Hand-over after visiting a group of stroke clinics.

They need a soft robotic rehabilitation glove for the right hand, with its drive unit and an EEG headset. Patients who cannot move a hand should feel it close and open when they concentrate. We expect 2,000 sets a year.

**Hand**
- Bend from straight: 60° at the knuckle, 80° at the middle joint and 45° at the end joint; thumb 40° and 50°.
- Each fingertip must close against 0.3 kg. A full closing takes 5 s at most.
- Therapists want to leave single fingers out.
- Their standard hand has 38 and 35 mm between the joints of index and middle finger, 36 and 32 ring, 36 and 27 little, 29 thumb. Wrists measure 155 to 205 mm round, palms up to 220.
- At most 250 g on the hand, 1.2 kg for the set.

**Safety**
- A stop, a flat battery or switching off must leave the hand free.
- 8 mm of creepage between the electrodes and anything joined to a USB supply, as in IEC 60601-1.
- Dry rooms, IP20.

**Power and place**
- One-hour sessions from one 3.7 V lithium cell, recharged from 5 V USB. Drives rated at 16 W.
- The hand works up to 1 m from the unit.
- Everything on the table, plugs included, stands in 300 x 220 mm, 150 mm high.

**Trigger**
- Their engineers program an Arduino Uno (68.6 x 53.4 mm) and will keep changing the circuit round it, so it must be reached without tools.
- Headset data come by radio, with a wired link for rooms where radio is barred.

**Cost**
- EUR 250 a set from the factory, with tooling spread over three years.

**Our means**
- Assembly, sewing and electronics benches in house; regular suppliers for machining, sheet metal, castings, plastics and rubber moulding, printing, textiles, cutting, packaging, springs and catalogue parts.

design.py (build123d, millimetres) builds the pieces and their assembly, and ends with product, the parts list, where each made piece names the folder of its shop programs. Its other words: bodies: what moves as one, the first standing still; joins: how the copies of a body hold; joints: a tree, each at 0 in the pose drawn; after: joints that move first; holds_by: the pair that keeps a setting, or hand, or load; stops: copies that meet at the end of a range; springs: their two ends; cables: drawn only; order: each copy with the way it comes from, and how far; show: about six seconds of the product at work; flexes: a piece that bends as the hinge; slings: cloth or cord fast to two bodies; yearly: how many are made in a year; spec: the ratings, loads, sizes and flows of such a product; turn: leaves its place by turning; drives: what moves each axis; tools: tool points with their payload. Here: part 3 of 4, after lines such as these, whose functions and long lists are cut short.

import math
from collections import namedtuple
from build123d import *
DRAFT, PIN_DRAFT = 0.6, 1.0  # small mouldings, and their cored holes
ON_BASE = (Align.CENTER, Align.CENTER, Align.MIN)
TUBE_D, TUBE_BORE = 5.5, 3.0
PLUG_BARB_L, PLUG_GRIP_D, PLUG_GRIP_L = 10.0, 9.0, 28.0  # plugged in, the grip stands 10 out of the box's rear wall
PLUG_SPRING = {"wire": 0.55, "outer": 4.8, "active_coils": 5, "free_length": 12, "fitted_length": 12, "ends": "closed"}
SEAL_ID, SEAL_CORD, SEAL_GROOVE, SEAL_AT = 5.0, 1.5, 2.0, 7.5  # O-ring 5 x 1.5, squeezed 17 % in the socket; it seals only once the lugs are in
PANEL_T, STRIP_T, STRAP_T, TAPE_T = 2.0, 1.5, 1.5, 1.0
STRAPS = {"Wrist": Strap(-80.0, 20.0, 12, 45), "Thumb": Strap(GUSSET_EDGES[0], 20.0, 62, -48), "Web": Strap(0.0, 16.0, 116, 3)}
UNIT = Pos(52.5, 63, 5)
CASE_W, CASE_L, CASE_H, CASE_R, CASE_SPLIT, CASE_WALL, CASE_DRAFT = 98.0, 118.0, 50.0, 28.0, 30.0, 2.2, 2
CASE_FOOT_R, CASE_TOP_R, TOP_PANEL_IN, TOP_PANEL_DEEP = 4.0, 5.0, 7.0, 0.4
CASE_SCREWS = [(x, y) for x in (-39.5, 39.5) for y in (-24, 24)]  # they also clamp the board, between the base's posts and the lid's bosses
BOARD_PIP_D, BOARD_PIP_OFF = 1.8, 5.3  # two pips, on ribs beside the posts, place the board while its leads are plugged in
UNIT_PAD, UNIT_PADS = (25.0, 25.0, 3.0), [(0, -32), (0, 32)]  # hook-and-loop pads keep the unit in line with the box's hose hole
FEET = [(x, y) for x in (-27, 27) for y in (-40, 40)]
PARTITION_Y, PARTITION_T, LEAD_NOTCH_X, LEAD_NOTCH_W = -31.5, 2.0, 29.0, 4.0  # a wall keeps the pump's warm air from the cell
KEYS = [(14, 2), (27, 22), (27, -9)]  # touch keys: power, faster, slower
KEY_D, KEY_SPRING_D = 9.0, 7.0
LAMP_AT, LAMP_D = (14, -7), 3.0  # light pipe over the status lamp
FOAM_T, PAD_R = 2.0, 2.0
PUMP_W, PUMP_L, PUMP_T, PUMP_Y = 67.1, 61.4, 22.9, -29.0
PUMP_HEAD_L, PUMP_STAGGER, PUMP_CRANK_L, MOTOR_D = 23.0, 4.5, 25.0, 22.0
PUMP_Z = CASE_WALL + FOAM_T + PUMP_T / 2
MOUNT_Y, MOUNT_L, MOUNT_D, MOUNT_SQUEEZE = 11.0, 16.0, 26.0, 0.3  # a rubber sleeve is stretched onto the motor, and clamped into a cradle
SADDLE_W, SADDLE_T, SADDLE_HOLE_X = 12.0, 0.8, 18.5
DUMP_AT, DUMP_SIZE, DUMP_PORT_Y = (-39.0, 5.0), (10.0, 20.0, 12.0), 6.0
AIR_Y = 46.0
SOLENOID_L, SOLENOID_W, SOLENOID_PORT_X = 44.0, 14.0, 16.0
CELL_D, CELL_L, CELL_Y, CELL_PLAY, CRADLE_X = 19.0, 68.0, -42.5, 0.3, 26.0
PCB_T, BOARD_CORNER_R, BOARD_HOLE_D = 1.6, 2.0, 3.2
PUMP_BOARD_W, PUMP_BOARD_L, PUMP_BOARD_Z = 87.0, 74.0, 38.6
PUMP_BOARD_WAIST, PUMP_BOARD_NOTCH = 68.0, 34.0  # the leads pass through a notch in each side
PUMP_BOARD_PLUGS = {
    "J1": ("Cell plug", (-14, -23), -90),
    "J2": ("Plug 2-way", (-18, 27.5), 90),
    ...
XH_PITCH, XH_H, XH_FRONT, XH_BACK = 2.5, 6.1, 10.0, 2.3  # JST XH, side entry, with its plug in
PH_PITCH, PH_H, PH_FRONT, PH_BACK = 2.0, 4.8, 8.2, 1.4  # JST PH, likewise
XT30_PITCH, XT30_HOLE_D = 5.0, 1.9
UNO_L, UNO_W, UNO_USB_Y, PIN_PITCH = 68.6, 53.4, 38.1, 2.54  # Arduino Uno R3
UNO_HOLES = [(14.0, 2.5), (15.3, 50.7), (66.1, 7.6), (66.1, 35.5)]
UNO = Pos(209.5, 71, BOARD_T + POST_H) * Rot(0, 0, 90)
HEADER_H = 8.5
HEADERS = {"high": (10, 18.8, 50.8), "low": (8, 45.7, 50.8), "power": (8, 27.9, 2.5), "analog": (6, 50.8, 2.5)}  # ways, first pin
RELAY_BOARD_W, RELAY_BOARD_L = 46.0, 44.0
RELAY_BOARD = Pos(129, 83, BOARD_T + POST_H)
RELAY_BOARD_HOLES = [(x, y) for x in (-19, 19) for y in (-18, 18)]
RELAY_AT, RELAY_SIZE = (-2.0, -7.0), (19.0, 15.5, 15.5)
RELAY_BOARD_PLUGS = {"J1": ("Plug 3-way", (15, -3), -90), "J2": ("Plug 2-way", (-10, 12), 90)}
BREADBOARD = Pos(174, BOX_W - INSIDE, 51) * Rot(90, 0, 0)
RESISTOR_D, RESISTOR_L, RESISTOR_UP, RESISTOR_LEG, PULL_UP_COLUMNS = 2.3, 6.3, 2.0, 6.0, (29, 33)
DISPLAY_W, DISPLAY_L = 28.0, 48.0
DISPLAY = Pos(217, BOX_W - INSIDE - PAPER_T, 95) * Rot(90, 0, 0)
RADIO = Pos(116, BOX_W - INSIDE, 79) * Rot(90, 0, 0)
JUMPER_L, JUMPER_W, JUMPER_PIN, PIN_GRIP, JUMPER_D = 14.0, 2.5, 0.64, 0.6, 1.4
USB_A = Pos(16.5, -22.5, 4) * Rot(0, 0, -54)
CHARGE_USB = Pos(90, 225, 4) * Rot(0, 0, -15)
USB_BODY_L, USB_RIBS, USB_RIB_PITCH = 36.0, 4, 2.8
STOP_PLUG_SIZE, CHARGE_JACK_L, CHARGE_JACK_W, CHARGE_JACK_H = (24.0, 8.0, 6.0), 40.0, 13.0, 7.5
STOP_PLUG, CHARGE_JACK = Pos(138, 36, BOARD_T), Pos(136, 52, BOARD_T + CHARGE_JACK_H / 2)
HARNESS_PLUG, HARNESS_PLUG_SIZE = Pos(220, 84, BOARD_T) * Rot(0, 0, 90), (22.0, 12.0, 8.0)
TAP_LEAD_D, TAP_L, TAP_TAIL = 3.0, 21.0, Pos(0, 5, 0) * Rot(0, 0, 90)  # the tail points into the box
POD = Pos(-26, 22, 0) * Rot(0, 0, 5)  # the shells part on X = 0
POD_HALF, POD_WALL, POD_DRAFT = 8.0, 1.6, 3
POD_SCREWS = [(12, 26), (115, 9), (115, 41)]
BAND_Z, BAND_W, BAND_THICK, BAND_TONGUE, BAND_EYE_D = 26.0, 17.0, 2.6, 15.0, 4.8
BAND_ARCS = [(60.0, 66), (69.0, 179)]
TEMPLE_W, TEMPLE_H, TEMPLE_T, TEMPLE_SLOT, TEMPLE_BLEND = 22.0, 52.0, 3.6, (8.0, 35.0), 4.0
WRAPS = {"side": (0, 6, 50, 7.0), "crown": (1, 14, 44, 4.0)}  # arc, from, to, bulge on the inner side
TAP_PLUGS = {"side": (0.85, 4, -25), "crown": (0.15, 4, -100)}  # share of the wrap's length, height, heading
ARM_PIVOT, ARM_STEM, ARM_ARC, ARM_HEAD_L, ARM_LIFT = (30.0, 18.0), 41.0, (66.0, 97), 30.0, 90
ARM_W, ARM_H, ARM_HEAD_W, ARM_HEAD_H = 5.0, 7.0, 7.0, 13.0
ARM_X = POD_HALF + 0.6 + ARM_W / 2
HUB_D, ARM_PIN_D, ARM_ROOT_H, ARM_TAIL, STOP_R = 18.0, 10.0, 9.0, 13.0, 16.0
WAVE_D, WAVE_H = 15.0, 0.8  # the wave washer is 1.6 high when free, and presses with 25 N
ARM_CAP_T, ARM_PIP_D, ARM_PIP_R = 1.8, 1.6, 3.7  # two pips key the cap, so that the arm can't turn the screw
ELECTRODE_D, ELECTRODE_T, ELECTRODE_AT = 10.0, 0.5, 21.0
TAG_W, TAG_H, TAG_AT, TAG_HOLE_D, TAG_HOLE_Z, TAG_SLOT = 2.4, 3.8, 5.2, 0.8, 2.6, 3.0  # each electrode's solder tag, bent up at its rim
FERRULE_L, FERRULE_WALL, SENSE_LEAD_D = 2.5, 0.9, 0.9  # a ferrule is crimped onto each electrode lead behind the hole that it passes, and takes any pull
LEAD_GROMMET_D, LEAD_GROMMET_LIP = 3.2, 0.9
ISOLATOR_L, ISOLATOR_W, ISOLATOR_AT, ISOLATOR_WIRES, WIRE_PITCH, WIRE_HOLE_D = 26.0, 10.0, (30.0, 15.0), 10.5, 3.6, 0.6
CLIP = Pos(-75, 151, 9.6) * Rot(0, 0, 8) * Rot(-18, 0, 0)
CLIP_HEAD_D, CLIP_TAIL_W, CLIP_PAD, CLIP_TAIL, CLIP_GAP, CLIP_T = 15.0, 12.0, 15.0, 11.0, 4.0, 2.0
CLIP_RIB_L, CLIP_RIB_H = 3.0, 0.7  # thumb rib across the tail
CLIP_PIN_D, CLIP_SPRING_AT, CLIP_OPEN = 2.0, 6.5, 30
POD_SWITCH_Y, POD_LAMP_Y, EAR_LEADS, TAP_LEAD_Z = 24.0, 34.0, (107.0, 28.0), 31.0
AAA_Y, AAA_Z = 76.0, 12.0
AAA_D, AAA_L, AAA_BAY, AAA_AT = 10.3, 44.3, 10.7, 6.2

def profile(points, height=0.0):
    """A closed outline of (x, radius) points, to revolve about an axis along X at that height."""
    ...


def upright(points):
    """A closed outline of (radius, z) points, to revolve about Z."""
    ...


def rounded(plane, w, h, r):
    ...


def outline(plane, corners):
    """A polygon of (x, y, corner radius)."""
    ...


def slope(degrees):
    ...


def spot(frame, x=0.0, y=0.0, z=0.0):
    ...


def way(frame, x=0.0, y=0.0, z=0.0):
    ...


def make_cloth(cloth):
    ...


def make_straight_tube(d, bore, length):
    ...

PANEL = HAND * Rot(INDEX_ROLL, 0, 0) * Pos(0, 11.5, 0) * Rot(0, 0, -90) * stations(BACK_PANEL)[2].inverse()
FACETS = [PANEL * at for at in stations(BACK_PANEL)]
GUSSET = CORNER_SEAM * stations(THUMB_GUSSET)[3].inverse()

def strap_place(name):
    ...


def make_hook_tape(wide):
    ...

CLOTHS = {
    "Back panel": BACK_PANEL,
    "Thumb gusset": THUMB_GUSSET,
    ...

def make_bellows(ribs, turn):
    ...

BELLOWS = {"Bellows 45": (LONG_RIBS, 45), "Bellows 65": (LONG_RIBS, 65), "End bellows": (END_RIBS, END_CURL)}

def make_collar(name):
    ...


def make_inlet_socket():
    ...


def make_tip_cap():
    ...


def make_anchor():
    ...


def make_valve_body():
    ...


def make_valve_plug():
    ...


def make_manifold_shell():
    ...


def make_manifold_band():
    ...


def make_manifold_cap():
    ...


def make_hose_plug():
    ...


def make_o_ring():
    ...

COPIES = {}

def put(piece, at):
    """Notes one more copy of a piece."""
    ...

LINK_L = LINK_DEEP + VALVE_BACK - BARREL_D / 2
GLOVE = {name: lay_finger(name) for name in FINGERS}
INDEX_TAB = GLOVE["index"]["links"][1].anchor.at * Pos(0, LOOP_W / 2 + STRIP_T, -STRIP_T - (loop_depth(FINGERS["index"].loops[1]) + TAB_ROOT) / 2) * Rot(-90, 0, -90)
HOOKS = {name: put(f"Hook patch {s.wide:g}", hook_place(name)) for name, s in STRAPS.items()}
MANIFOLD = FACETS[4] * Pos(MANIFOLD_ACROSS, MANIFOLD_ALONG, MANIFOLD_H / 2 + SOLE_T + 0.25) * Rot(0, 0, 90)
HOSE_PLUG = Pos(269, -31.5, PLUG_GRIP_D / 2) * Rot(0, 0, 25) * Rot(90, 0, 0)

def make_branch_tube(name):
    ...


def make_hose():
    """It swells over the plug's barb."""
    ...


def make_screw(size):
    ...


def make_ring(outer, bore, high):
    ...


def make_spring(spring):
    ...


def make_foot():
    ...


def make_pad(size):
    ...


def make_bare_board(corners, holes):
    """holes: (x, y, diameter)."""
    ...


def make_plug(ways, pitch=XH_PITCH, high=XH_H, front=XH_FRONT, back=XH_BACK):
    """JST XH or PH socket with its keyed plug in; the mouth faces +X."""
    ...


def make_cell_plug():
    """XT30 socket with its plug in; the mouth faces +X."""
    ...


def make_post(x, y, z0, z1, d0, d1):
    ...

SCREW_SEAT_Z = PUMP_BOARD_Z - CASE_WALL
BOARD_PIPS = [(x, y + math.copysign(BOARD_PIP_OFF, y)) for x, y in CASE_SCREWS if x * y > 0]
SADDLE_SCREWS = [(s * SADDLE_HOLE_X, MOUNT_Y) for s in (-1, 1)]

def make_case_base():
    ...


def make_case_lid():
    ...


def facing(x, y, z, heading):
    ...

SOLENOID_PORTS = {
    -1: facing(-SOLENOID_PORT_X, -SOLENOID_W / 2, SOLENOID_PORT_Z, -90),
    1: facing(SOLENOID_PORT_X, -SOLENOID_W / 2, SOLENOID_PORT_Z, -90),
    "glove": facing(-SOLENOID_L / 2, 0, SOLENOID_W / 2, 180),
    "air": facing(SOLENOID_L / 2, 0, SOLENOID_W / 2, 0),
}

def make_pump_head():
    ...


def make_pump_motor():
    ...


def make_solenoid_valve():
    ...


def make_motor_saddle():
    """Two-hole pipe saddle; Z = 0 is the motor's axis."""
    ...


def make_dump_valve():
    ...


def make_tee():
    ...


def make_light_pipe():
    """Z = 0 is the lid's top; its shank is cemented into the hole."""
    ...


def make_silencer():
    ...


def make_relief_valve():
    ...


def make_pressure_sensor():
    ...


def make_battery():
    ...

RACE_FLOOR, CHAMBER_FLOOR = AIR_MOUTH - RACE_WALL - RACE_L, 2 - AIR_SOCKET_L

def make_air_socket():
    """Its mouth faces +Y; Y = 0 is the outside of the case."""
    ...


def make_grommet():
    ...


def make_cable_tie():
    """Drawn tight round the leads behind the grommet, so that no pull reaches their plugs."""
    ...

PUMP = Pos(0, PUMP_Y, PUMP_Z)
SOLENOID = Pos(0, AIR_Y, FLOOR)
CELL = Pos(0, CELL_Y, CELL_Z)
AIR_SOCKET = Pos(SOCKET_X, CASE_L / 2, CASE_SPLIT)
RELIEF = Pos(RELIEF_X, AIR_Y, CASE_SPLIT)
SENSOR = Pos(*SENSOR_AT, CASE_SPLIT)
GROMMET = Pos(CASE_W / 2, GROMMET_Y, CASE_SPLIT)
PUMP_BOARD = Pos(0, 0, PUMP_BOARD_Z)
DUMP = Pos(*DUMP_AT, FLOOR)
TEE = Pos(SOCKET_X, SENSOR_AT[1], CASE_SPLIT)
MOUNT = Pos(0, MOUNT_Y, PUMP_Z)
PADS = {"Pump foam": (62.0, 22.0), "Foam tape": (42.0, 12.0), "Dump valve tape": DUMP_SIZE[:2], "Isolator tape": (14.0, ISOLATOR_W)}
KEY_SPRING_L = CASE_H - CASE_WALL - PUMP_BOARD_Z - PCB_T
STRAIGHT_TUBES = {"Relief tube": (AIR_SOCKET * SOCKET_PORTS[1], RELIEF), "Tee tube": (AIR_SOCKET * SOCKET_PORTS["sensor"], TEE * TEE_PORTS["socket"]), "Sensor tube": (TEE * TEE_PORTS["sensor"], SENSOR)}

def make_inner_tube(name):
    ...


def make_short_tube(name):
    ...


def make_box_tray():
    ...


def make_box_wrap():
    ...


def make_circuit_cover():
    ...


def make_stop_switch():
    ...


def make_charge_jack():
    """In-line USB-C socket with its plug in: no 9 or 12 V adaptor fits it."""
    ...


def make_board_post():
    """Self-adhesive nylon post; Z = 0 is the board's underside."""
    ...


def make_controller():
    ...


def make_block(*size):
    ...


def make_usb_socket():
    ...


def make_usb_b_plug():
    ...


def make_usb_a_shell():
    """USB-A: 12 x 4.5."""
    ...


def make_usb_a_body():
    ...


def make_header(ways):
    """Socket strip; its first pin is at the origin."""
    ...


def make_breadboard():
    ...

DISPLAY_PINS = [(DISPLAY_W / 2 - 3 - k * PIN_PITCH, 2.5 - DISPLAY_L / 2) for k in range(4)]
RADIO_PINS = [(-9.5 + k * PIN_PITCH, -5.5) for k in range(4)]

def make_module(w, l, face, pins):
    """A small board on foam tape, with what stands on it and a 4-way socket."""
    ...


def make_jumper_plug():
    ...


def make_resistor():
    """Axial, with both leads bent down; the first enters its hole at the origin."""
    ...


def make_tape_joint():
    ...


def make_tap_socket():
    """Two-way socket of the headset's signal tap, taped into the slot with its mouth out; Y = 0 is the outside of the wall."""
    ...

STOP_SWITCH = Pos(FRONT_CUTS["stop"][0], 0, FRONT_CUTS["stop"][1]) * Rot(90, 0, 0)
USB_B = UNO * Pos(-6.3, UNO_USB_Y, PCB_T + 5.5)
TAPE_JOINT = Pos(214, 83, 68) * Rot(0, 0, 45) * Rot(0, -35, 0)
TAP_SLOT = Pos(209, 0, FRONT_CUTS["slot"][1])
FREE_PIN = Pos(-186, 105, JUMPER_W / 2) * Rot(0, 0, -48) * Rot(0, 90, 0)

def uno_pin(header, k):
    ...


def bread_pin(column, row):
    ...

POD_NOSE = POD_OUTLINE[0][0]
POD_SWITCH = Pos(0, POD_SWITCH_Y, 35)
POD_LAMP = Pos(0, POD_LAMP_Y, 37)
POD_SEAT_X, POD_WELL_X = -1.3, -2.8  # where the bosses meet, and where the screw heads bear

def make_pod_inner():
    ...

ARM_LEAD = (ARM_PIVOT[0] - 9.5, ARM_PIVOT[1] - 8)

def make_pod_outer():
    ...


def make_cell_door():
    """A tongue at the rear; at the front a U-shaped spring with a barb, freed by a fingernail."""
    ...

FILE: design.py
def bar_section(at, wide, high, grow=0.0):
    """Widest at mid height, where the mould parts."""
    y, z, lean = wide / 2 + grow, high / 2 + grow, high / 2 * slope(1.5)
    edge = min(0.8 + grow / 2, y - lean - 0.2)
    return outline(Plane(at * Plane.YZ.location), [(y, 0, 0), (y - lean, z, edge), (lean - y, z, edge), (-y, 0, 0), (lean - y, -z, edge), (y - lean, -z, edge)])


def veer(radius, turn):
    """From the start of a level arc to its end, turning right."""
    return Pos(0, -radius, 0) * Rot(0, 0, -turn) * Pos(0, radius, 0)


def veer_axis(at, radius):
    return Axis(spot(at, y=-radius), (0, 0, -1))


BAND_FRAMES = [Location(), veer(*BAND_ARCS[0]), veer(*BAND_ARCS[0]) * veer(*BAND_ARCS[1])]
BAND = POD * Pos(0, POD_NOSE, BAND_Z) * Rot(0, 0, -90)
TEMPLE = BAND_FRAMES[2] * Pos(TEMPLE_W / 2 - 1, 0, 0)
BAND_EYE = Pos(POD_NOSE - POD_SCREWS[0][0], 0, 0)


def make_temple_slot(reach):
    with BuildPart() as p:
        extrude(rounded(Plane(TEMPLE * Pos(0, -TEMPLE_T, 0) * Plane.XZ.location), *TEMPLE_SLOT, 3.5), reach, dir=way(TEMPLE, y=1), taper=-2)
    return p.part


def make_temple():
    with BuildPart() as p:
        side, neck = TEMPLE_W / 2, BAND_W / 2 + 0.1
        half = [(side - 0.6, TEMPLE_H / 2, 8), (0.6 - side, TEMPLE_H / 2, 8), (0.2 - side, neck + 0.1, TEMPLE_BLEND), (-side - TEMPLE_BLEND, neck, 0)]
        extrude(outline(Plane.XZ, [(side, 0, 0), *half, (-side - TEMPLE_BLEND - 0.3, 0, 0), *[(x, -z, r) for x, z, r in reversed(half)]]), TEMPLE_T, both=True)
        extrude(bar_section(Pos(-TEMPLE_W, 0, 0), TEMPLE_T, TEMPLE_H + 2), 2 * TEMPLE_W, dir=(1, 0, 0), mode=Mode.INTERSECT)
    return p.part


def make_headband():
    with BuildPart() as p:
        extrude(bar_section(Location(), BAND_THICK, BAND_W), BAND_TONGUE, dir=(-1, 0, 0))
        extrude(outline(Plane.XZ, [(-BAND_TONGUE, 0, 0), (1 - BAND_TONGUE, BAND_W, 0), (-1 - BAND_TONGUE, 0, 0), (1 - BAND_TONGUE, -BAND_W, 0)]), BAND_THICK, both=True, mode=Mode.SUBTRACT)
        for at, (radius, turn) in zip(BAND_FRAMES, BAND_ARCS):
            revolve(bar_section(at, BAND_THICK, BAND_W), veer_axis(at, radius), turn)
        add(TEMPLE * make_temple())
        add(make_temple_slot(2 * TEMPLE_T), mode=Mode.SUBTRACT)
        with Locations(BAND_EYE * Rot(90, 0, 0)):  # sits on the pod's front boss
            Cylinder(BAND_EYE_D / 2, 2 * BAND_THICK, mode=Mode.SUBTRACT)
    return p.part


def on_wrap(name, share, z, heading):
    arc, start, end, _ = WRAPS[name]
    return BAND * BAND_FRAMES[arc] * veer(BAND_ARCS[arc][0], start + (end - start) * share) * Pos(0, math.copysign(BAND_THICK / 2 + 1, heading), z) * Rot(0, 0, heading)


def tap_plug(name):
    """Its root lies under the tape; X points along it."""
    return on_wrap(name, *TAP_PLUGS[name]) * Pos(1, 0, 0)


def make_tap_plug():
    with BuildPart() as p:
        Box(JUMPER_L, JUMPER_W, 2 * PIN_PITCH, align=(Align.MIN, Align.CENTER, Align.CENTER))
        with Locations(*[(JUMPER_L, 0, s * PIN_PITCH / 2) for s in (-1, 1)]):
            Box(4, JUMPER_D, JUMPER_D, mode=Mode.SUBTRACT)
    return p.part


def make_tape_wrap(name):
    arc, start, end, bulge = WRAPS[name]
    radius = BAND_ARCS[arc][0]
    with BuildPart() as p:
        for share, swell in ((0, 0.3), (0.3, 1), (0.7, 0.9), (1, 0.2)):
            at = BAND_FRAMES[arc] * veer(radius, start + (end - start) * share)
            with BuildSketch(Plane(at * Pos(0, -bulge * swell / 2, 0) * Plane.YZ.location)):
                RectangleRounded(BAND_THICK + 2 + bulge * swell, BAND_W + 2 + swell, 1.2 + swell)
        loft()
        revolve(bar_section(BAND_FRAMES[arc] * veer(radius, start - 1), BAND_THICK, BAND_W), veer_axis(BAND_FRAMES[arc], radius), end - start + 2, mode=Mode.SUBTRACT)
        add(BAND.inverse() * tap_plug(name) * make_tap_plug(), mode=Mode.SUBTRACT)
    return p.part


ARM = POD * Pos(ARM_X, *ARM_PIVOT) * Rot(0, 0, -90)
ARM_BEND = Pos(ARM_STEM, 0, 0)
ARM_HEAD = ARM_BEND * veer(*ARM_ARC)
FOREHEAD = ARM_HEAD * Pos(ELECTRODE_AT, -ARM_HEAD_W / 2, 0) * Rot(90, 0, 0)
GROOVE_W, GROOVE_TOP = 1.3, -1.7
ARM_STATIONS = [Pos(STOP_R + 10, 0, 0), *[ARM_BEND * veer(ARM_ARC[0], ARM_ARC[1] * k / 6) for k in range(7)]]
NIB_R, NIB_GAP = 0.8, 0.7  # at each station but the last, two nibs pinch the lead in its groove


def make_arm_groove():
    """Underneath, for the electrode's lead; it also cores out the head."""
    def section(at):
        return outline(Plane(at * Plane.YZ.location), [(-GROOVE_W / 2, GROOVE_TOP, 0), (GROOVE_W / 2, GROOVE_TOP, 0), (GROOVE_W / 2 + 0.2, -ARM_HEAD_H, 0), (-GROOVE_W / 2 - 0.2, -ARM_HEAD_H, 0)])

    with BuildPart() as p:
        extrude(section(ARM_BEND), ARM_STEM - STOP_R - 4, dir=(-1, 0, 0))
        revolve(section(ARM_BEND), veer_axis(ARM_BEND, ARM_ARC[0]), ARM_ARC[1])
        extrude(section(ARM_HEAD), 5, dir=way(ARM_HEAD, 1))
        extrude(rounded(Plane(ARM_HEAD * Pos(ARM_HEAD_L / 2 + 0.5, 0, ARM_HEAD_H / 2 - 2)), ARM_HEAD_L - 7, 2.4, 1), ARM_HEAD_H, dir=(0, 0, -1), taper=-DRAFT)
        extrude(rounded(Plane(ARM_HEAD * Pos(ELECTRODE_AT - TAG_AT - ELECTRODE_T, -ARM_HEAD_W / 2, TAG_SLOT / 2)), TAG_SLOT, ARM_HEAD_W, 0.4), ARM_HEAD_H, dir=(0, 0, -1), taper=-DRAFT)
        with Locations(*[at * Pos(0, side * (NIB_GAP / 2 + NIB_R), GROOVE_TOP) for at in ARM_STATIONS[:-1] for side in (-1, 1)]):
            Cone(NIB_R - 0.2, NIB_R, ARM_ROOT_H / 2, align=(Align.CENTER, Align.CENTER, Align.MAX), mode=Mode.SUBTRACT)
    return p.part


def make_forehead_arm():
    half = ARM_HEAD_H / 2
    with BuildPart() as p:
        root = bar_section(Pos(STOP_R, 0, 0), ARM_W - 0.4, ARM_ROOT_H)
        extrude(root, STOP_R + ARM_TAIL, dir=(-1, 0, 0))
        extrude(outline(Plane.XZ, [(-ARM_TAIL, 0, 0), (1 - ARM_TAIL, ARM_ROOT_H, 0), (-1 - ARM_TAIL, 0, 0), (1 - ARM_TAIL, -ARM_ROOT_H, 0)]), ARM_W, both=True, mode=Mode.SUBTRACT)
        loft([root, bar_section(ARM_BEND, ARM_W - 0.4, ARM_H)])
        revolve(bar_section(ARM_BEND, ARM_W - 0.4, ARM_H), veer_axis(ARM_BEND, ARM_ARC[0]), ARM_ARC[1])
        with BuildPart(mode=Mode.PRIVATE) as head:
            extrude(bar_section(Pos(-1, 0, 0), ARM_HEAD_W, ARM_HEAD_H + 0.2), ARM_HEAD_L + 2, dir=(1, 0, 0))
            extrude(outline(Plane.XZ, [(-0.5, 0, 0), (0, half - 2, 1), (8, half, 6), (ARM_HEAD_L - 0.5, half, 5), (ARM_HEAD_L, 0, 0), (ARM_HEAD_L - 0.5, -half, 5), (8, -half, 6), (0, 2 - half, 1)]), ARM_HEAD_W, both=True, mode=Mode.INTERSECT)
        add(ARM_HEAD * head.part)
        revolve(profile([(0, -ARM_W / 2), (HUB_D / 2, -ARM_W / 2), (HUB_D / 2, ARM_W / 2), (0, ARM_W / 2)]), Axis.Y)
        Cylinder(ARM_PIN_D / 2 + 0.1, ARM_W, rotation=(90, 0, 0), mode=Mode.SUBTRACT)
        add(make_arm_groove(), mode=Mode.SUBTRACT)
    return p.part


def make_arm_cap():
    with BuildPart() as p:
        add(make_post(0, 0, 0, ARM_CAP_T, WAVE_D + 1, WAVE_D + 0.6))
        fillet(p.faces().sort_by(Axis.Z)[-1].edges(), 0.8)
        Hole(1.25)
        with GridLocations(2 * ARM_PIP_R, 0, 2, 1):
            Hole(ARM_PIP_D / 2 + 0.1)
    return p.part


CLIP_EARS = (-3.4, 1.7, 5.1)  # the second lever is the first turned over: each one's single ear runs in the other's fork, with 0.2 of play a side
CLIP_EAR_W, CLIP_HOLE_D = 1.5, CLIP_PIN_D + 0.15
CLIP_EYE_X, CLIP_EYE_Y, CLIP_EYE_Z, CLIP_EYE_D, CLIP_EYE_W = CLIP_EARS[-1], -6.2, 2.2, 1.3, 3.6  # an eye for the lead at either edge
CLIP_PIP_D = 2.8  # the pips centre the spring, and meet when the clip is wide open
CLIP_PIP_GAP = (CLIP_SPRING_AT + CLIP_PIP_D / 2) * slope(CLIP_OPEN / 2)


def make_clip_ear(x, corners):
    """A drafted lug under the lever's plate; corners: its outline across the pin."""
    half = CLIP_EAR_W / 2
    with BuildPart() as p:
        extrude(outline(Plane.YZ.offset(x), corners), CLIP_EAR_W, both=True)
        extrude(outline(Plane.XZ, [(x - half, CLIP_GAP, 0), (x - half + 0.07, -3, 0), (x + half - 0.07, -3, 0), (x + half, CLIP_GAP, 0)]), CLIP_PAD, both=True, mode=Mode.INTERSECT)
    return p.part


def make_clip_lever():
    """Pivot along X at the origin, pad towards -Y, plate above."""
    with BuildPart() as p:
        with BuildSketch(Plane.XY.offset(CLIP_GAP)):
            with Locations((0, -CLIP_PAD)):
                Circle(CLIP_HEAD_D / 2)
            with Locations((0, (CLIP_TAIL - CLIP_PAD) / 2)):
                RectangleRounded(CLIP_TAIL_W, CLIP_TAIL + CLIP_PAD, 1.5)
        extrude(amount=CLIP_T, taper=8)
        extrude(rounded(Plane((0, CLIP_TAIL - CLIP_RIB_L / 2 - 0.4, CLIP_GAP + CLIP_T)), CLIP_TAIL_W - 1, CLIP_RIB_L, 1.2), CLIP_RIB_H, taper=20)
        add(make_post(0, -CLIP_PAD, CLIP_GAP, ELECTRODE_T, ELECTRODE_D + 1.6, ELECTRODE_D + 1))
        add(make_post(0, -CLIP_PAD, ELECTRODE_T, CLIP_GAP, ELECTRODE_D - 2.4, ELECTRODE_D - 3), mode=Mode.SUBTRACT)
        with BuildSketch(Plane((0, TAG_AT - CLIP_PAD, CLIP_GAP))):  # slot for the electrode's tag
            Rectangle(TAG_SLOT, 4.5)
        extrude(amount=CLIP_GAP, dir=(0, 0, -1), taper=-PIN_DRAFT, mode=Mode.SUBTRACT)
        add(make_post(0, CLIP_SPRING_AT, CLIP_GAP, CLIP_PIP_GAP, CLIP_PIP_D + 0.2, CLIP_PIP_D))
        for x in CLIP_EARS:
            add(make_clip_ear(x, [(-3.2, CLIP_GAP, 0), (-2.3, -2.4, 2), (2.3, -2.4, 2), (3.2, CLIP_GAP, 0)]))
        rear, front, low = CLIP_EYE_Y - CLIP_EYE_W / 2, CLIP_EYE_Y + CLIP_EYE_W / 2, CLIP_EYE_Z - CLIP_EYE_W / 2
        for x in (-CLIP_EYE_X, CLIP_EYE_X):
            add(make_clip_ear(x, [(rear, CLIP_GAP, 0), (rear + 0.1, low, 1), (front - 0.1, low, 1), (front, CLIP_GAP, 0)]))
        Cylinder(CLIP_HOLE_D / 2, CLIP_TAIL_W, rotation=(0, 90, 0), mode=Mode.SUBTRACT)
        with Locations((0, CLIP_EYE_Y, CLIP_EYE_Z)):
            Cylinder(CLIP_EYE_D / 2, CLIP_TAIL_W, rotation=(0, 90, 0), mode=Mode.SUBTRACT)
    return p.part


def make_eeg_module():
    with BuildPart() as p:
        Box(2.2, 52, 18, align=(Align.MIN, Align.CENTER, Align.CENTER))
        with Locations((2.2, -12, 0)):  # shielded amplifier
            Box(2.4, 20, 14, align=(Align.MIN, Align.CENTER, Align.CENTER))
        with Locations((2.2, 13, 0)):  # radio
            Box(1.8, 20, 12, align=(Align.MIN, Align.CENTER, Align.CENTER))
    return p.part

def make_cell_holder():
    """For one AAA cell, 10.5 x 44.5."""
    with BuildPart() as p:
        Box(9, 50, 13, align=(Align.MIN, Align.CENTER, Align.CENTER))
        with Locations((AAA_AT, 0, 0)):
            Cylinder(AAA_BAY / 2, AAA_L, rotation=(90, 0, 0), mode=Mode.SUBTRACT)
            Box(6, AAA_L, AAA_BAY, align=(Align.MIN, Align.CENTER, Align.CENTER), mode=Mode.SUBTRACT)
    return p.part


def make_aaa_cell():
    with BuildPart() as p:
        Cylinder(AAA_D / 2, AAA_L - 1.2, align=ON_BASE)
        chamfer(p.edges().filter_by(GeomType.CIRCLE), 0.4)
        Cylinder(1.85, AAA_L, align=ON_BASE)
    return p.part


def make_slide_switch():
    with BuildPart() as p:
        with Locations((POD_WALL - POD_HALF, 0, 0)):
            Box(POD_HALF - POD_WALL + 2, 11, 5, align=(Align.MIN, Align.CENTER, Align.CENTER))
        with Locations((0, 0, 2.5)):
            Box(2.6, 3, 4.5, align=ON_BASE)
    return p.part


def make_lamp():
    """Its foot lies on the inner shell; its lens stands in the window."""
    with BuildPart() as p:
        with Locations((POD_WALL - POD_HALF, 0, 0)):
            Box(POD_HALF - POD_WALL + 1.5, 4, 3, align=(Align.MIN, Align.CENTER, Align.CENTER))
        Cylinder(0.95, 5, align=ON_BASE)
    return p.part


EEG_MODULE = POD * Pos(POD_WALL - POD_HALF, 70, 30.5)
CELL_HOLDER = POD * Pos(POD_WALL - POD_HALF, AAA_Y, AAA_Z)
ISOLATOR = POD * Pos(POD_WALL - POD_HALF + FOAM_T, *ISOLATOR_AT) * Plane.YZ.location
LEAD_GROMMET = POD * Pos(-POD_HALF, *EAR_LEADS) * Rot(0, 90, 0)
ELECTRODES = [ARM * FOREHEAD * Pos(0, 0, ELECTRODE_T) * Rot(180, 0, 90), *[CLIP * Rot(0, turn, 0) * Pos(0, -CLIP_PAD, 0) for turn in (0, 180)]]
FERRULES = [at * Rot(0, -90, 0) for at in (POD * Pos(POD_HALF - POD_WALL, *ARM_LEAD), *[CLIP * Pos(CLIP_EYE_X - CLIP_EAR_W / 2, CLIP_EYE_Y, side * CLIP_EYE_Z) for side in (1, -1)])]
ARM_OUTSIDE = ARM * Pos(0, ARM_W / 2, 0) * Rot(-90, 0, 0)
CLIP_SPRING = {"wire": 0.4, "outer": 4.6, "active_coils": 6, "free_length": 12, "fitted_length": 2 * CLIP_GAP, "ends": "closed"}


def make_electrode():
    """Z = 0 lies on the skin; the tag stands at +Y."""
    bend = 2 * ELECTRODE_T
    with BuildPart() as p:
        with BuildSketch():
            Circle(ELECTRODE_D / 2)
            Rectangle(TAG_W, TAG_AT, align=(Align.CENTER, Align.MIN))
        extrude(amount=ELECTRODE_T)
        revolve(p.faces().sort_by(Axis.Y)[-1], Axis((0, TAG_AT, bend), (1, 0, 0)), 90)
        tag = [(-TAG_W / 2, bend, 0), (TAG_W / 2, bend, 0), (TAG_W / 2, TAG_H, bend), (-TAG_W / 2, TAG_H, bend)]
        extrude(outline(Plane.XZ.offset(-TAG_AT - ELECTRODE_T), tag), ELECTRODE_T, dir=(0, 1, 0))
        with Locations((0, TAG_AT, TAG_HOLE_Z)):
            Cylinder(TAG_HOLE_D / 2, 4 * bend, rotation=(90, 0, 0), mode=Mode.SUBTRACT)
    return p.part


def make_ferrule(cores):
    return make_ring(cores * SENSE_LEAD_D + 2 * FERRULE_WALL, cores * SENSE_LEAD_D, FERRULE_L)


def make_lead_grommet():
    """Z = 0 is the pod's outside."""
    seat, lip = LEAD_GROMMET_D / 2, LEAD_GROMMET_LIP
    with BuildPart() as p:
        revolve(upright([(SENSE_LEAD_D, -lip), (seat + lip / 2, -lip), (seat + lip, 0), (seat, 0), (seat, POD_WALL), (seat + lip, POD_WALL), (seat + lip / 2, POD_WALL + lip), (SENSE_LEAD_D, POD_WALL + lip)]), Axis.Z)
    return p.part


# ================================================================ boards, plugs and leads
PUMP_BOARD_SIDE = [(x / 2, y / 2) for x, y in (
    (PUMP_BOARD_W, -PUMP_BOARD_L), (PUMP_BOARD_W, -PUMP_BOARD_NOTCH), (PUMP_BOARD_WAIST, -PUMP_BOARD_NOTCH), (PUMP_BOARD_WAIST, PUMP_BOARD_NOTCH), (PUMP_BOARD_W, PUMP_BOARD_NOTCH), (PUMP_BOARD_W, PUMP_BOARD_L))]
PUMP_BOARD_OUTLINE = PUMP_BOARD_SIDE + [(-x, -y) for x, y in PUMP_BOARD_SIDE]
PUMP_BOARD_PILOTS = [(x, y, BOARD_PIP_D + 0.2) for x, y in BOARD_PIPS]
RELAY_BOARD_OUTLINE, ISOLATOR_OUTLINE = [[(sx * w / 2, sy * l / 2) for sx, sy in ((1, -1), (1, 1), (-1, 1), (-1, -1))] for w, l in ((RELAY_BOARD_W, RELAY_BOARD_L), (ISOLATOR_L, ISOLATOR_W))]


def make_pump_board():
    x, y = PUMP_BOARD_PLUGS["J1"][1]
    return make_bare_board(PUMP_BOARD_OUTLINE, [*[(*at, BOARD_HOLE_D) for at in CASE_SCREWS], *PUMP_BOARD_PILOTS, *[(x + s * XT30_PITCH / 2, y, XT30_HOLE_D) for s in (-1, 1)]])


def make_relay_board():
    return make_bare_board(RELAY_BOARD_OUTLINE, [(*at, BOARD_HOLE_D) for at in RELAY_BOARD_HOLES])


def make_isolator_board():
    return make_bare_board(ISOLATOR_OUTLINE, [(end * ISOLATOR_WIRES, side * WIRE_PITCH / 2, WIRE_HOLE_D) for end in (-1, 1) for side in (-1, 1)])


def plugs_on(board, table):
    return {ref: put(piece, board * Pos(*xy, PCB_T) * Rot(0, 0, heading)) for ref, (piece, xy, heading) in table.items()}


PUMP_PLUGS = plugs_on(UNIT * PUMP_BOARD, PUMP_BOARD_PLUGS)
RELAY_PLUGS = plugs_on(RELAY_BOARD, RELAY_BOARD_PLUGS)
UNO_POSTS = [put("Board post", UNO * Pos(x, y, 0)) for x, y in UNO_HOLES]
RELAY_POSTS = [put("Board post", RELAY_BOARD * Pos(x, y, 0)) for x, y in RELAY_BOARD_HOLES]
UNO_HEADERS = {name: put(f"Controller header {ways}", UNO * Pos(x, y, PCB_T)) for name, (ways, x, y) in HEADERS.items()}
put("Jumper plug", FREE_PIN)
LEADS, PINNED = [], []


def lead(d, colour, start, via, end, frame=Location(), shift=(0, 0, 0), bodies=()):
    """start, end: places whose X points out of what the lead is fast to. via: points in frame. bodies: of its last points."""
    points = [start.position, *(spot(frame, *v) + Vector(shift) for v in via), end.position]
    ways = [way(start, 1), *(((b - a).normalized() + (c - b).normalized()).normalized() for a, b, c in zip(points, points[1:], points[2:])), way(end, -1)]
    owners = ["frame"] * (len(points) - len(bodies)) + list(bodies)
    LEADS.append({"d": d, "finish": f"{colour} plastic", "through": [[o, list(p), list(w)] for o, p, w in zip(owners, points, ways)]})


def pair(d, colours, start, via, end, frame=Location(), pitch=XH_PITCH):
    """Two cores side by side, each from a pin of its own to a terminal of its own."""
    across = way(start, y=1)
    sense = -1 if round(across.dot(way(end, y=1)), 3) < 0 else 1
    for colour, side in zip(colours, (-1, 1)):
        lead(d, colour, start * Pos(0, side * pitch / 2, 0), via, end * Pos(0, sense * side * XH_PITCH / 2, 0), frame, across * (side * d / 2))


def mouth(plug, y=0.0):
    front, middle = {"Cell plug": (XH_FRONT + 7, 2.6), "Signal plug": (PH_FRONT, PH_H / 2)}.get(plug.piece, (XH_FRONT, XH_H / 2))
    return plug.at * Pos(front, y, middle)


def jumper(socket, pin):
    """Sets a jumper's plug into a socket, and gives the place where its wire leaves."""
    PINNED.append((put("Jumper plug", pin), socket))
    return pin * Pos(0, 0, JUMPER_L) * Rot(0, -90, 0)


def at_uno(header, k):
    return jumper(UNO_HEADERS[header].copy, uno_pin(header, k))


def at_bread(column, row):
    return jumper("Breadboard-1", bread_pin(column, row))


def at_display(k):
    return jumper("Display module-1", DISPLAY * Pos(*DISPLAY_PINS[k], HEADER_H))


def at_radio(k):
    return jumper("Radio module-1", RADIO * Pos(*RADIO_PINS[k], HEADER_H))


def at_isolator(end, side):
    """end 1 is the EEG module's, -1 the tap's."""
    return ISOLATOR * facing(end * ISOLATOR_WIRES, side * WIRE_PITCH / 2, PCB_T, "up")


def at_tag(electrode):
    return electrode * facing(0, TAG_AT + 2 * ELECTRODE_T, TAG_HOLE_Z, 90)


def through_tape(y, z):
    return [tuple(spot(TAPE_JOINT, x, y, z)) for x in (-15, 0, 15)]


def through_grommet(y, z):
    return [tuple(spot(GROMMET, x, y, z)) for x in (-9, 3)]


def in_unit(*points):
    return [tuple(Vector(p) - UNIT.position) for p in points]


# Supply rails
#   3.7 V, 4.7 A, and 6 A from a nearly flat cell: protected 18650 cell -> J1 -> fuse -> step-up converter and controller chip of the pump board.
#   12 V, 1.3 A: step-up converter -> J6 -> in-line plug -> latching stop switch in the front wall -> J6 -> pump and both valves.
#   5 V, 0.5 A: charge lead -> in-line USB-C socket -> J7 -> resettable fuse F2 -> clamp diode and charger.   5 V, 0.3 A: blue USB lead -> controller -> breadboard, display, radio, relay board.
#   1.5 V, 0.08 A: AAA cell -> slide switch -> EEG module, which drives the pilot lamp.
# Loads and inputs
#   Pump motor, 1.1 A: MOSFET Q1, J2.   Reversing valve, 0.15 A: MOSFET Q2, J3.
#   Dump valve, 0.06 A: MOSFET Q3, J11. It is open without current: a stop, a flat cell or switching off lets pressure and suction out of the glove.
#   Pressure sensor: J4, to an analogue input; fed from a port pin, so it takes nothing while the unit is off. The controller chip ends the session when its supply falls to 2.9 V.
#   Cell's thermistor: J12, to the charger, which charges from 0 to 50 C, and to the controller chip, which stops the pump at 55 C.
#   Remote start: relay contact -> J5.   Relay coil: transistor on the relay board, from pin A0; its 5 V come through the harness plug, from a taped splice in the display's lead.
#   Electrodes: each lead is soldered to its tag; the forehead's lies in the arm's groove, the ear's pass the levers' eyes.   Headset data: by radio.
#   Wired tap, 9600 baud: the EEG module's 3.3 V and data pins light the isolator board's 5 kV opto-coupler; only its transistor reaches the tap, pin D7 with its 2k2 pull-up, and the controller's ground.
pair(1.8, ("black", "red"), mouth(PUMP_PLUGS["J1"]), [(-18, -51, 38), (-29, -48, 29), (-39.5, -42.5, 20)], UNIT * CELL * facing(-CELL_L / 2, 0, 0, 180), UNIT)
pair(1.3, ("red", "black"), mouth(PUMP_PLUGS["J2"]), [(-19, 43, 39), (-17, 38, 34), (-9, 34, 32)], UNIT * Pos(-4.5, 29, PUMP_Z + 10) * Rot(0, 0, 90) * Rot(0, -70, 0), UNIT)
pair(1.1, ("red", "black"), mouth(PUMP_PLUGS["J3"]), [(-7.5, 47, 41), (-8, 51.5, 33)], UNIT * SOLENOID * Pos(-7.5, 4, SOLENOID_W + 3) * Rot(0, 0, 90) * Rot(0, -90, 0), UNIT)
lead(1.8, "grey", mouth(PUMP_PLUGS["J4"]), [(12, 45, 42), (21, 42, 38), (25, 35, 31.5)], UNIT * SENSOR * facing(5, 5, 0, 90), UNIT)
pair(1.1, ("red", "black"), mouth(PUMP_PLUGS["J11"]), [(-40.5, -12, 39), (-41, -12, 26), (-39.5, -11, 13)], UNIT * DUMP * facing(0, -DUMP_SIZE[1] / 2, 5, -90), UNIT)
pair(0.9, ("white", "white"), mouth(PUMP_PLUGS["J12"]), [(7.5, -44, 41), (10, -46, 32)], UNIT * CELL * Pos(12, 0, CELL_D / 2) * Rot(0, 0, 90) * Rot(0, -90, 0), UNIT, PH_PITCH)
pair(1.1, ("blue", "green"), mouth(PUMP_PLUGS["J5"]), [(-40.5, 10, 40), (-35, 5, 35), (20, 10, 34), *through_grommet(1.2, 1.8), *in_unit((111, 78, 37), (113, 98, 33), (116, 112, 23))], mouth(RELAY_PLUGS["J2"]), UNIT, PH_PITCH)
pair(1.4, ("red", "black"), mouth(PUMP_PLUGS["J6"]), [(-41, -1, 39), (-34, -1, 33), (20, 5, 32), *through_grommet(0.7, -1.6), *in_unit((111, 66, 31), (113, 50, 20), (115, 38, 8))],
     STOP_PLUG * facing(-STOP_PLUG_SIZE[0] / 2, 0, STOP_PLUG_SIZE[2] / 2, 180), UNIT)
pair(1.4, ("red", "black"), STOP_PLUG * facing(STOP_PLUG_SIZE[0] / 2, 0, STOP_PLUG_SIZE[2] / 2, 0), [(159, 31, 6), (156, 19, 11), (140, 22, 15), (125, 23, 15)], STOP_SWITCH * Pos(0, 0, -11) * Rot(0, 0, 90) * Rot(0, 90, 0))
lead(3.0, "black", mouth(PUMP_PLUGS["J7"]), [(22, -48, 39), (LEAD_NOTCH_X, -43, 32), (LEAD_NOTCH_X, PARTITION_Y, 31.5), (LEAD_NOTCH_X, -20, 31), (30, -4, 31), *through_grommet(-1.8, 0.4), *in_unit((113, 67, 36), (118, 59, 28), (108, 54, 18), (107, 52, 9))],
     CHARGE_JACK * facing(-CHARGE_JACK_L / 2, 0, 0, 180), UNIT)
lead(3.0, "black", CHARGE_JACK * Pos(CHARGE_JACK_L / 2, 0, 0),
     [(162, 54, 13), (164, 58, 25), (173, 70, 30), (188, 84, 27), (197, 104, 36), (199, 113, 65), (200, 128, 108), (198, 145, 123), (190, 161, 120), (172, 176, 100), (150, 190, 70), (146, 203, 22), (138, 212, 5)],
     CHARGE_USB * Pos(USB_BODY_L, 0, 0))
lead(4.4, "#3f6fc4", USB_B * facing(-29, 0, 0, 180), [(172.5, 18, 14.5), (173, 0, 14), (169, -30, 7), (158, -53, 2.3), (140, -66, 2.3), (102, -79, 2.3), (79, -77, 2.3), (58, -67, 2.6)], USB_A * Pos(USB_BODY_L, 0, 0))
TAP_WAY = [(168, 108, 48), (156, 113, 52), (152, 108, 72), (163, 90, 87), (183, 66, 89), (200, 48, 76), (208, 36, 60)]
lead(TAP_LEAD_D, "black", at_bread(PULL_UP_COLUMNS[0], 3), [(181, 109, 55), *TAP_WAY], TAP_SLOT * TAP_TAIL * Pos(TAP_L, 0, 0))
lead(JUMPER_D, "black", at_bread(31, 3), [(186, 108, 54), *TAP_WAY], TAP_SLOT * TAP_TAIL * Pos(TAP_L, 0, 0))  # its screen, which runs on inside the jacket
lead(JUMPER_D, "white", at_uno("power", 4), [(203, 106, 43), (196, 109, 54)], at_bread(33, 2))
lead(JUMPER_D, "black", at_uno("power", 5), [(200, 108, 41), (190, 108, 51)], at_bread(31, 2))
lead(JUMPER_D, "red", at_bread(33, 5), [(194, 104, 61), (192, 80, 56), *through_tape(1.2, 1.2), (229, 101, 79)], at_display(0))
lead(JUMPER_D, "white", at_bread(31, 5), [(188, 104, 60), (189, 78, 55), *through_tape(1.2, -1.2), (226, 103, 77)], at_display(1))
lead(JUMPER_D, "orange", at_bread(3, 5), [(127, 108, 58), (153, 89, 49), (182, 72, 51), *through_tape(-1.2, 1.2), (228, 101, 82)], at_display(2))
lead(JUMPER_D, "yellow", at_bread(4, 5), [(129, 108, 56.5), (154, 89, 47.5), (183, 71, 49.5), *through_tape(-1.2, -1.2), (229, 102, 85)], at_display(3))
lead(JUMPER_D, "black", at_uno("high", 1), [(152, 100, 44), (138, 107, 43), (124, 107, 47)], at_bread(3, 1))
lead(JUMPER_D, "yellow", at_uno("high", 0), [(151, 79, 43), (135, 73, 44), (120, 87, 42), (120, 106, 52)], at_bread(4, 2))
lead(JUMPER_D, "blue", at_radio(0), [(108, 109, 62), (114, 100, 38), (130, 106, 30), (146, 113, 39), (155, 114, 41)], at_uno("high", 9))
lead(JUMPER_D, "green", at_radio(1), [(110.5, 108, 61), (116, 97, 37), (131, 103, 31), (146, 110, 40), (155, 111, 42)], at_uno("high", 8))
lead(JUMPER_D, "black", at_radio(2), [(114, 110, 64), (126, 104, 42), (146, 99, 41), (155, 98, 41)], at_uno("high", 3))
lead(JUMPER_D, "#b5582a", at_radio(3), [(122, 108, 62), (141, 110, 38), (162, 114, 43), (184, 108, 50), (193, 110, 57)], at_bread(33, 3))
lead(JUMPER_D, "red", mouth(RELAY_PLUGS["J1"], -XH_PITCH), [(143, 61, 21), (166, 68, 48), (190, 69, 58), (211, 64, 54), (220, 60, 34), (220, 61, 13)], HARNESS_PLUG * facing(-HARNESS_PLUG_SIZE[0] / 2, 0, HARNESS_PLUG_SIZE[2] / 2, 180))
lead(3.5, "#e8875a", HARNESS_PLUG * facing(HARNESS_PLUG_SIZE[0] / 2, 0, HARNESS_PLUG_SIZE[2] / 2, 0), [(222, 105, 16), (224, 98, 38), (229, 97, 62), (231, 100, 77)], TAPE_JOINT * Pos(14, 0, 0))
lead(JUMPER_D, "yellow", mouth(RELAY_PLUGS["J1"]), [(145.5, 61, 20), (168, 68, 46), (191, 69, 56), (212, 66, 52), (224, 80, 41), (217, 114, 43)], at_uno("analog", 0))
lead(JUMPER_D, "#b5582a", mouth(RELAY_PLUGS["J1"], XH_PITCH), [(150, 62, 19), (170, 72, 31), (205, 74, 28), (223, 88, 32), (221, 107, 42), (211, 113, 41)], at_uno("power", 6))
lead(JUMPER_D, "black", at_bread(PULL_UP_COLUMNS[0], 2), [(182, 113, 51), (172, 114, 43), (162, 116, 40)], at_uno("low", 0))
lead(1.2, "blue", on_wrap("side", 0.85, 4, 60), [(-27, -34, 27), (-25, -48, 24), (-40, -68, 18), (-72, -77, 13), (-100, -68, 14), (-116, -56, 22)], on_wrap("crown", 0.8, 2, 70))
lead(1.2, "grey", tap_plug("crown") * Pos(JUMPER_L, 0, PIN_PITCH / 2), [(-78, -8, 42), (-91, 12, 44), (-113, 17, 44), (-131, 6, 44), (-134, -15, 42), (-124, -25, 38)], on_wrap("crown", 0.85, 6, -40))
lead(1.2, "#6b5560", on_wrap("crown", 0.9, -3, 40), [(-128, -48, 16), (-149, -29, 10), (-157, 6, 8), (-156, 50, 7), (-165, 80, 3)], FREE_PIN * Pos(0, 0, JUMPER_L) * Rot(0, -90, 0))
for side, to_module, to_tap in ((1, "yellow", "blue"), (-1, "red", "#6b5560")):
    z, out = ISOLATOR_AT[1] + side * WIRE_PITCH / 2, TAP_LEAD_Z - 0.4 * side
    lead(0.7, to_module, EEG_MODULE * facing(2.2, -24 - side, -3, 0), [(0.5, 44 - side, 23), (0.5, 42 - side, z + 3)], at_isolator(1, side), POD)
    lead(0.8, to_tap, at_isolator(-1, side), [(0.8, 21 - side, z + 3), (2, 20 - side, 26), (2.2, 15, out), (2, 6, out), (2, 0, out)], on_wrap("side", 0, out - BAND_Z, 170), POD)
lead(0.9, "red", CELL_HOLDER * facing(2.4, -25, 5, -90), [(-3, 44, 21), (-1, 30, 25)], POD * POD_SWITCH * Pos(-1, 2, -2.5) * Rot(0, 90, 0), POD)
lead(0.9, "red", POD * POD_SWITCH * facing(-3, 5.5, -1.5, 90), [], EEG_MODULE * facing(1.2, -26, 2, -90))
for colour, z in (("red", 0.6), ("black", -0.6)):
    lead(0.7, colour, POD * POD_LAMP * facing(-5, 2, z, 90), [], EEG_MODULE * facing(1.2, -26, 6.5 + z, -90))
lead(0.9, "black", CELL_HOLDER * facing(5, 25, 3, 90), [(-2, 105, 19), (-4, 102, 25)], EEG_MODULE * facing(1.2, 26, -7, 90), POD)
for side, body, place in zip((1, -1), ("ear clip", "frame"), ELECTRODES[1:]):
    through_wall = [spot(POD, x, EAR_LEADS[0] - back, EAR_LEADS[1] + side * SENSE_LEAD_D / 2) for x, back in ((2.5, 7), (0.5, 0.8), (-2.5, 0), (-6, 0), (-10, 0))]
    through_eye = [spot(CLIP, CLIP_EYE_X + x, CLIP_EYE_Y, side * CLIP_EYE_Z) for x in (4, 1, -3)]
    lead(SENSE_LEAD_D, "black", EEG_MODULE * facing(2.2, 24.5, -3 + 0.5 * side, 0), [*through_wall, spot(CLIP, 20, -9 + 3 * side, 11), *through_eye], at_tag(place), bodies=[body] * 4)
ARM_WAY = [spot(ARM * at, z=GROOVE_TOP - 0.7) for at in (*ARM_STATIONS, ARM_HEAD * Pos(6, 0, 0), ARM_HEAD * Pos(11, 0, 1.5))]
lead(SENSE_LEAD_D, "black", EEG_MODULE * facing(2.2, -24, -7, 0),
     [spot(POD, 1.8, 43, 17), spot(POD, 1, 32, 9), spot(POD, 0.5, 24, 9), *[spot(POD, x, *ARM_LEAD) for x in (3.5, 6.5, 9.5)], spot(POD, 14.5, 24, 5), spot(POD, 14, 17, 2.5), spot(POD, ARM_X, 11, 9), *ARM_WAY],
     at_tag(ELECTRODES[0]) * Rot(0, -35, 0), bodies=["forehead arm"] * (len(ARM_WAY) + 1))


if __name__ == "__main__":
    cloth = {name: make_cloth(c) for name, c in CLOTHS.items()}
    bellows = {name: make_bellows(*sizes) for name, sizes in BELLOWS.items()}
    case_screw, small_screw, foot, tape = make_screw("2.9x9.5"), make_screw("2.2x6.5"), make_foot(), make_pad(PADS["Foam tape"])
    key_spring, usb_shell, usb_body = make_ring(KEY_SPRING_D, KEY_SPRING_D - 0.8, KEY_SPRING_L), make_usb_a_shell(), make_usb_a_body()
    electrode, lever, ferrule = make_electrode(), make_clip_lever(), make_ferrule(1)

    def copies(piece, shape):
        return [at * shape for at in COPIES[piece]]

    assembly = Compound(children=[
        PANEL * cloth["Back panel"],  # Back panel-1
        GUSSET * cloth["Thumb gusset"],  # Thumb gusset-1
        FACETS[1] * Pos(0, 0, TAPE_T) * cloth["Cuff binding"],  # Cuff binding-1
        FACETS[1] * Pos(0, 0, TAPE_T) * cloth["Front binding"],  # Front binding-1
        strap_place("Wrist") * cloth["Wrist strap"],  # Wrist strap-1
        strap_place("Thumb") * cloth["Thumb strap"],  # Thumb strap-1
        strap_place("Web") * cloth["Web strap"],  # Web strap-1
        *copies("Hook patch 20", make_hook_tape(STRAPS["Wrist"].wide)),  # Hook patch 20
        *copies("Hook patch 16", make_hook_tape(STRAPS["Web"].wide)),  # Hook patch 16
        *copies("Index knuckle strip", cloth["Index knuckle strip"]),  # Index knuckle strip
        *copies("Middle knuckle strip", cloth["Middle knuckle strip"]),  # Middle knuckle strip
        *copies("Ring knuckle strip", cloth["Ring knuckle strip"]),  # Ring knuckle strip
        *copies("Little knuckle strip", cloth["Little knuckle strip"]),  # Little knuckle strip
        *copies("Thumb knuckle strip", cloth["Thumb knuckle strip"]),  # Thumb knuckle strip
        *copies("Finger strip 45", cloth["Finger strip 45"]),  # Finger strip 45
        *copies("Finger strip 65", cloth["Finger strip 65"]),  # Finger strip 65
        *copies("Little finger strip", cloth["Little finger strip"]),  # Little finger strip
        *copies("Fingertip strip", cloth["Fingertip strip"]),  # Fingertip strip
        *copies("Short fingertip strip", cloth["Short fingertip strip"]),  # Short fingertip strip
        *copies("Finger loop 46", cloth["Finger loop 46"]),  # Finger loop 46
        *copies("Finger loop 52", cloth["Finger loop 52"]),  # Finger loop 52
        *copies("Finger loop 58", cloth["Finger loop 58"]),  # Finger loop 58
        *copies("Finger loop 62", cloth["Finger loop 62"]),  # Finger loop 62
        *copies("Tip hood 46", cloth["Tip hood 46"]),  # Tip hood 46
        *copies("Tip hood 52", cloth["Tip hood 52"]),  # Tip hood 52
        *copies("Anchor", make_anchor()),  # Anchor
        INDEX_TAB * cloth["Index tab"],  # Index tab-1
        *copies("Bellows 45", bellows["Bellows 45"]),  # Bellows 45
        *copies("Bellows 65", bellows["Bellows 65"]),  # Bellows 65
        *copies("End bellows", bellows["End bellows"]),  # End bellows
        *copies("Inlet socket", make_inlet_socket()),  # Inlet socket
        *copies("Collar", make_collar("Collar")),  # Collar
        *copies("Short collar", make_collar("Short collar")),  # Short collar
        *copies("Tip cap", make_tip_cap()),  # Tip cap
        *copies("Link tube", make_straight_tube(TUBE_D, TUBE_BORE, LINK_L)),  # Link tube
        *copies("Valve body", make_valve_body()),  # Valve body
        *copies("Valve plug", make_valve_plug()),  # Valve plug
        MANIFOLD * make_manifold_shell(),  # Manifold shell-1
        MANIFOLD * make_manifold_band(),  # Manifold band-1
        MANIFOLD * make_manifold_cap(),  # Manifold cap-1
        make_branch_tube("index"),  # Index tube-1
        make_branch_tube("middle"),  # Middle tube-1
        make_branch_tube("ring"),  # Ring tube-1
        make_branch_tube("little"),  # Little tube-1
        make_branch_tube("thumb"),  # Thumb tube-1
        make_hose(),  # Hose-1
        HOSE_PLUG * make_hose_plug(),  # Hose plug-1
        HOSE_PLUG * Pos(PLUG_GRIP_L + SEAL_AT, 0, 0) * Rot(0, 90, 0) * make_o_ring(),  # Plug O-ring-1
        UNIT * make_case_base(),  # Case base-1
        UNIT * make_case_lid(),  # Case lid-1
        *[UNIT * Pos(x, y, SCREW_SEAT_Z) * Rot(180, 0, 0) * case_screw for x, y in CASE_SCREWS],  # Case screw
        *[UNIT * Pos(x, y, 0) * foot for x, y in FEET],  # Foot
        *[UNIT * Pos(x, y, -UNIT_PAD[2]) * make_block(*UNIT_PAD) for x, y in UNIT_PADS],  # Unit pad
        UNIT * Pos(*LAMP_AT, CASE_H - TOP_PANEL_DEEP) * make_light_pipe(),  # Light pipe-1
        UNIT * Pos(0, PUMP_Y + PUMP_CRANK_L / 2 + 1, CASE_WALL) * make_pad(PADS["Pump foam"]),  # Pump foam-1
        *[UNIT * Pos(0, y, CASE_WALL) * tape for y in (CELL_Y, AIR_Y)],  # Foam tape
        UNIT * PUMP * make_pump_head(),  # Pump head-1
        UNIT * PUMP * make_pump_motor(),  # Pump motor-1
        UNIT * MOUNT * Pos(0, MOUNT_L / 2, 0) * Rot(90, 0, 0) * make_ring(MOUNT_D + 2 * MOUNT_SQUEEZE, MOTOR_D - MOUNT_SQUEEZE, MOUNT_L),  # Motor sleeve-1
        UNIT * MOUNT * make_motor_saddle(),  # Motor saddle-1
        *[UNIT * Pos(x, y, PUMP_Z + SADDLE_T) * case_screw for x, y in SADDLE_SCREWS],  # Saddle screw
        UNIT * Pos(*DUMP_AT, CASE_WALL) * make_pad(PADS["Dump valve tape"]),  # Dump valve tape-1
        UNIT * DUMP * make_dump_valve(),  # Dump valve-1
        UNIT * TEE * make_tee(),  # Tee-1
        UNIT * SOLENOID * make_solenoid_valve(),  # Reversing valve-1
        UNIT * SOLENOID * SOLENOID_PORTS["air"] * make_silencer(),  # Silencer-1
        UNIT * RELIEF * make_relief_valve(),  # Relief valve-1
        UNIT * SENSOR * make_pressure_sensor(),  # Pressure sensor-1
        UNIT * CELL * make_battery(),  # Battery-1
        UNIT * AIR_SOCKET * make_air_socket(),  # Air socket-1
        UNIT * AIR_SOCKET * Pos(0, CHAMBER_FLOOR, 0) * Rot(-90, 0, 0) * make_spring(PLUG_SPRING),  # Plug spring-1
        UNIT * make_inner_tube("Series tube"),  # Series tube-1
        UNIT * make_inner_tube("Suction tube"),  # Suction tube-1
        UNIT * make_inner_tube("Pressure tube"),  # Pressure tube-1
        UNIT * make_inner_tube("Outlet tube"),  # Outlet tube-1
        UNIT * make_inner_tube("Dump tube"),  # Dump tube-1
        UNIT * STRAIGHT_TUBES["Relief tube"][0] * make_short_tube("Relief tube"),  # Relief tube-1
        UNIT * STRAIGHT_TUBES["Tee tube"][0] * make_short_tube("Tee tube"),  # Tee tube-1
        UNIT * STRAIGHT_TUBES["Sensor tube"][0] * make_short_tube("Sensor tube"),  # Sensor tube-1
        UNIT * GROMMET * make_grommet(),  # Grommet-1
        UNIT * GROMMET * Pos(-7.2, 0, 0) * Rot(0, 90, 0) * make_cable_tie(),  # Cable tie-1
        UNIT * PUMP_BOARD * make_pump_board(),  # Pump board-1
        *[UNIT * PUMP_BOARD * Pos(x, y, PCB_T) * key_spring for x, y in KEYS],  # Touch key spring
        *copies("Cell plug", make_cell_plug()),  # Cell plug
        *copies("Plug 2-way", make_plug(2)),  # Plug 2-way
        *copies("Plug 3-way", make_plug(3)),  # Plug 3-way
        *copies("Plug 4-way", make_plug(4)),  # Plug 4-way
        *copies("Signal plug", make_plug(2, PH_PITCH, PH_H, PH_FRONT, PH_BACK)),  # Signal plug
        make_box_tray(),  # Box tray-1
        make_box_wrap(),  # Box wrap-1
        make_circuit_cover(),  # Circuit cover-1
        STOP_SWITCH * make_stop_switch(),  # Stop switch-1

        STOP_PLUG * make_block(*STOP_PLUG_SIZE),  # Stop plug-1
        CHARGE_JACK * make_charge_jack(),  # Charge jack-1
        *copies("Board post", make_board_post()),  # Board post
        UNO * make_controller(),  # Controller-1
        *copies("Controller header 10", make_header(10)),  # Controller header 10
        *copies("Controller header 8", make_header(8)),  # Controller header 8
        *copies("Controller header 6", make_header(6)),  # Controller header 6
        UNO * Pos(46.5, 16.5, PCB_T) * make_block(35, 9, 7),  # Controller chip-1
        UNO * Pos(4.9, 8.5, PCB_T) * make_block(13.4, 9, 11),  # Controller jack-1
        USB_B * Pos(8, 0, -5.5) * make_usb_socket(),  # Controller USB socket-1
        USB_B * make_usb_b_plug(),  # USB-B plug-1
        USB_A * usb_shell,  # USB-A shell-1
        USB_A * usb_body,  # USB-A plug-1
        CHARGE_USB * usb_shell,  # Charge plug shell-1
        CHARGE_USB * usb_body,  # Charge plug-1
        RELAY_BOARD * make_relay_board(),  # Relay board-1
        RELAY_BOARD * Pos(*RELAY_AT, PCB_T) * make_block(*RELAY_SIZE),  # Relay-1
        BREADBOARD * make_breadboard(),  # Breadboard-1
        bread_pin(PULL_UP_COLUMNS[0], 1) * make_resistor(),  # Pull-up resistor-1
        DISPLAY * make_module(DISPLAY_W, DISPLAY_L, (24, 30, 3), DISPLAY_PINS),  # Display module-1
        RADIO * make_module(26, 16, (20, 8, 2), RADIO_PINS),  # Radio module-1
        *copies("Jumper plug", make_jumper_plug()),  # Jumper plug
        TAPE_JOINT * make_tape_joint(),  # Harness tape-1
        HARNESS_PLUG * make_block(*HARNESS_PLUG_SIZE),  # Harness plug-1

        TAP_SLOT * make_tap_socket(),  # Tap socket-1
        POD * make_pod_inner(),  # Pod inner shell-1
        POD * make_pod_outer(),  # Pod outer shell-1
        *[POD * Pos(POD_WELL_X, y, z) * Rot(0, -90, 0) * small_screw for y, z in POD_SCREWS],  # Pod screw
        POD * make_cell_door(),  # Cell door-1
        BAND * make_headband(),  # Headband-1
        BAND * make_tape_wrap("side"),  # Side tape-1
        BAND * make_tape_wrap("crown"),  # Crown tape-1
        *[tap_plug(name) * make_tap_plug() for name in WRAPS],  # Tap plug
        ARM * make_forehead_arm(),  # Forehead arm-1
        ARM_OUTSIDE * make_ring(WAVE_D, ARM_PIN_D + 0.5, WAVE_H),  # Wave washer-1
        ARM_OUTSIDE * Pos(0, 0, WAVE_H) * make_arm_cap(),  # Arm cap-1
        ARM_OUTSIDE * Pos(0, 0, WAVE_H + ARM_CAP_T) * small_screw,  # Arm screw-1
        *[at * electrode for at in ELECTRODES],  # Electrode
        *[at * ferrule for at in FERRULES],  # Lead ferrule
        LEAD_GROMMET * make_lead_grommet(),  # Lead grommet-1
        LEAD_GROMMET * Pos(0, 0, POD_WALL + LEAD_GROMMET_LIP) * make_ferrule(2),  # Twin ferrule-1
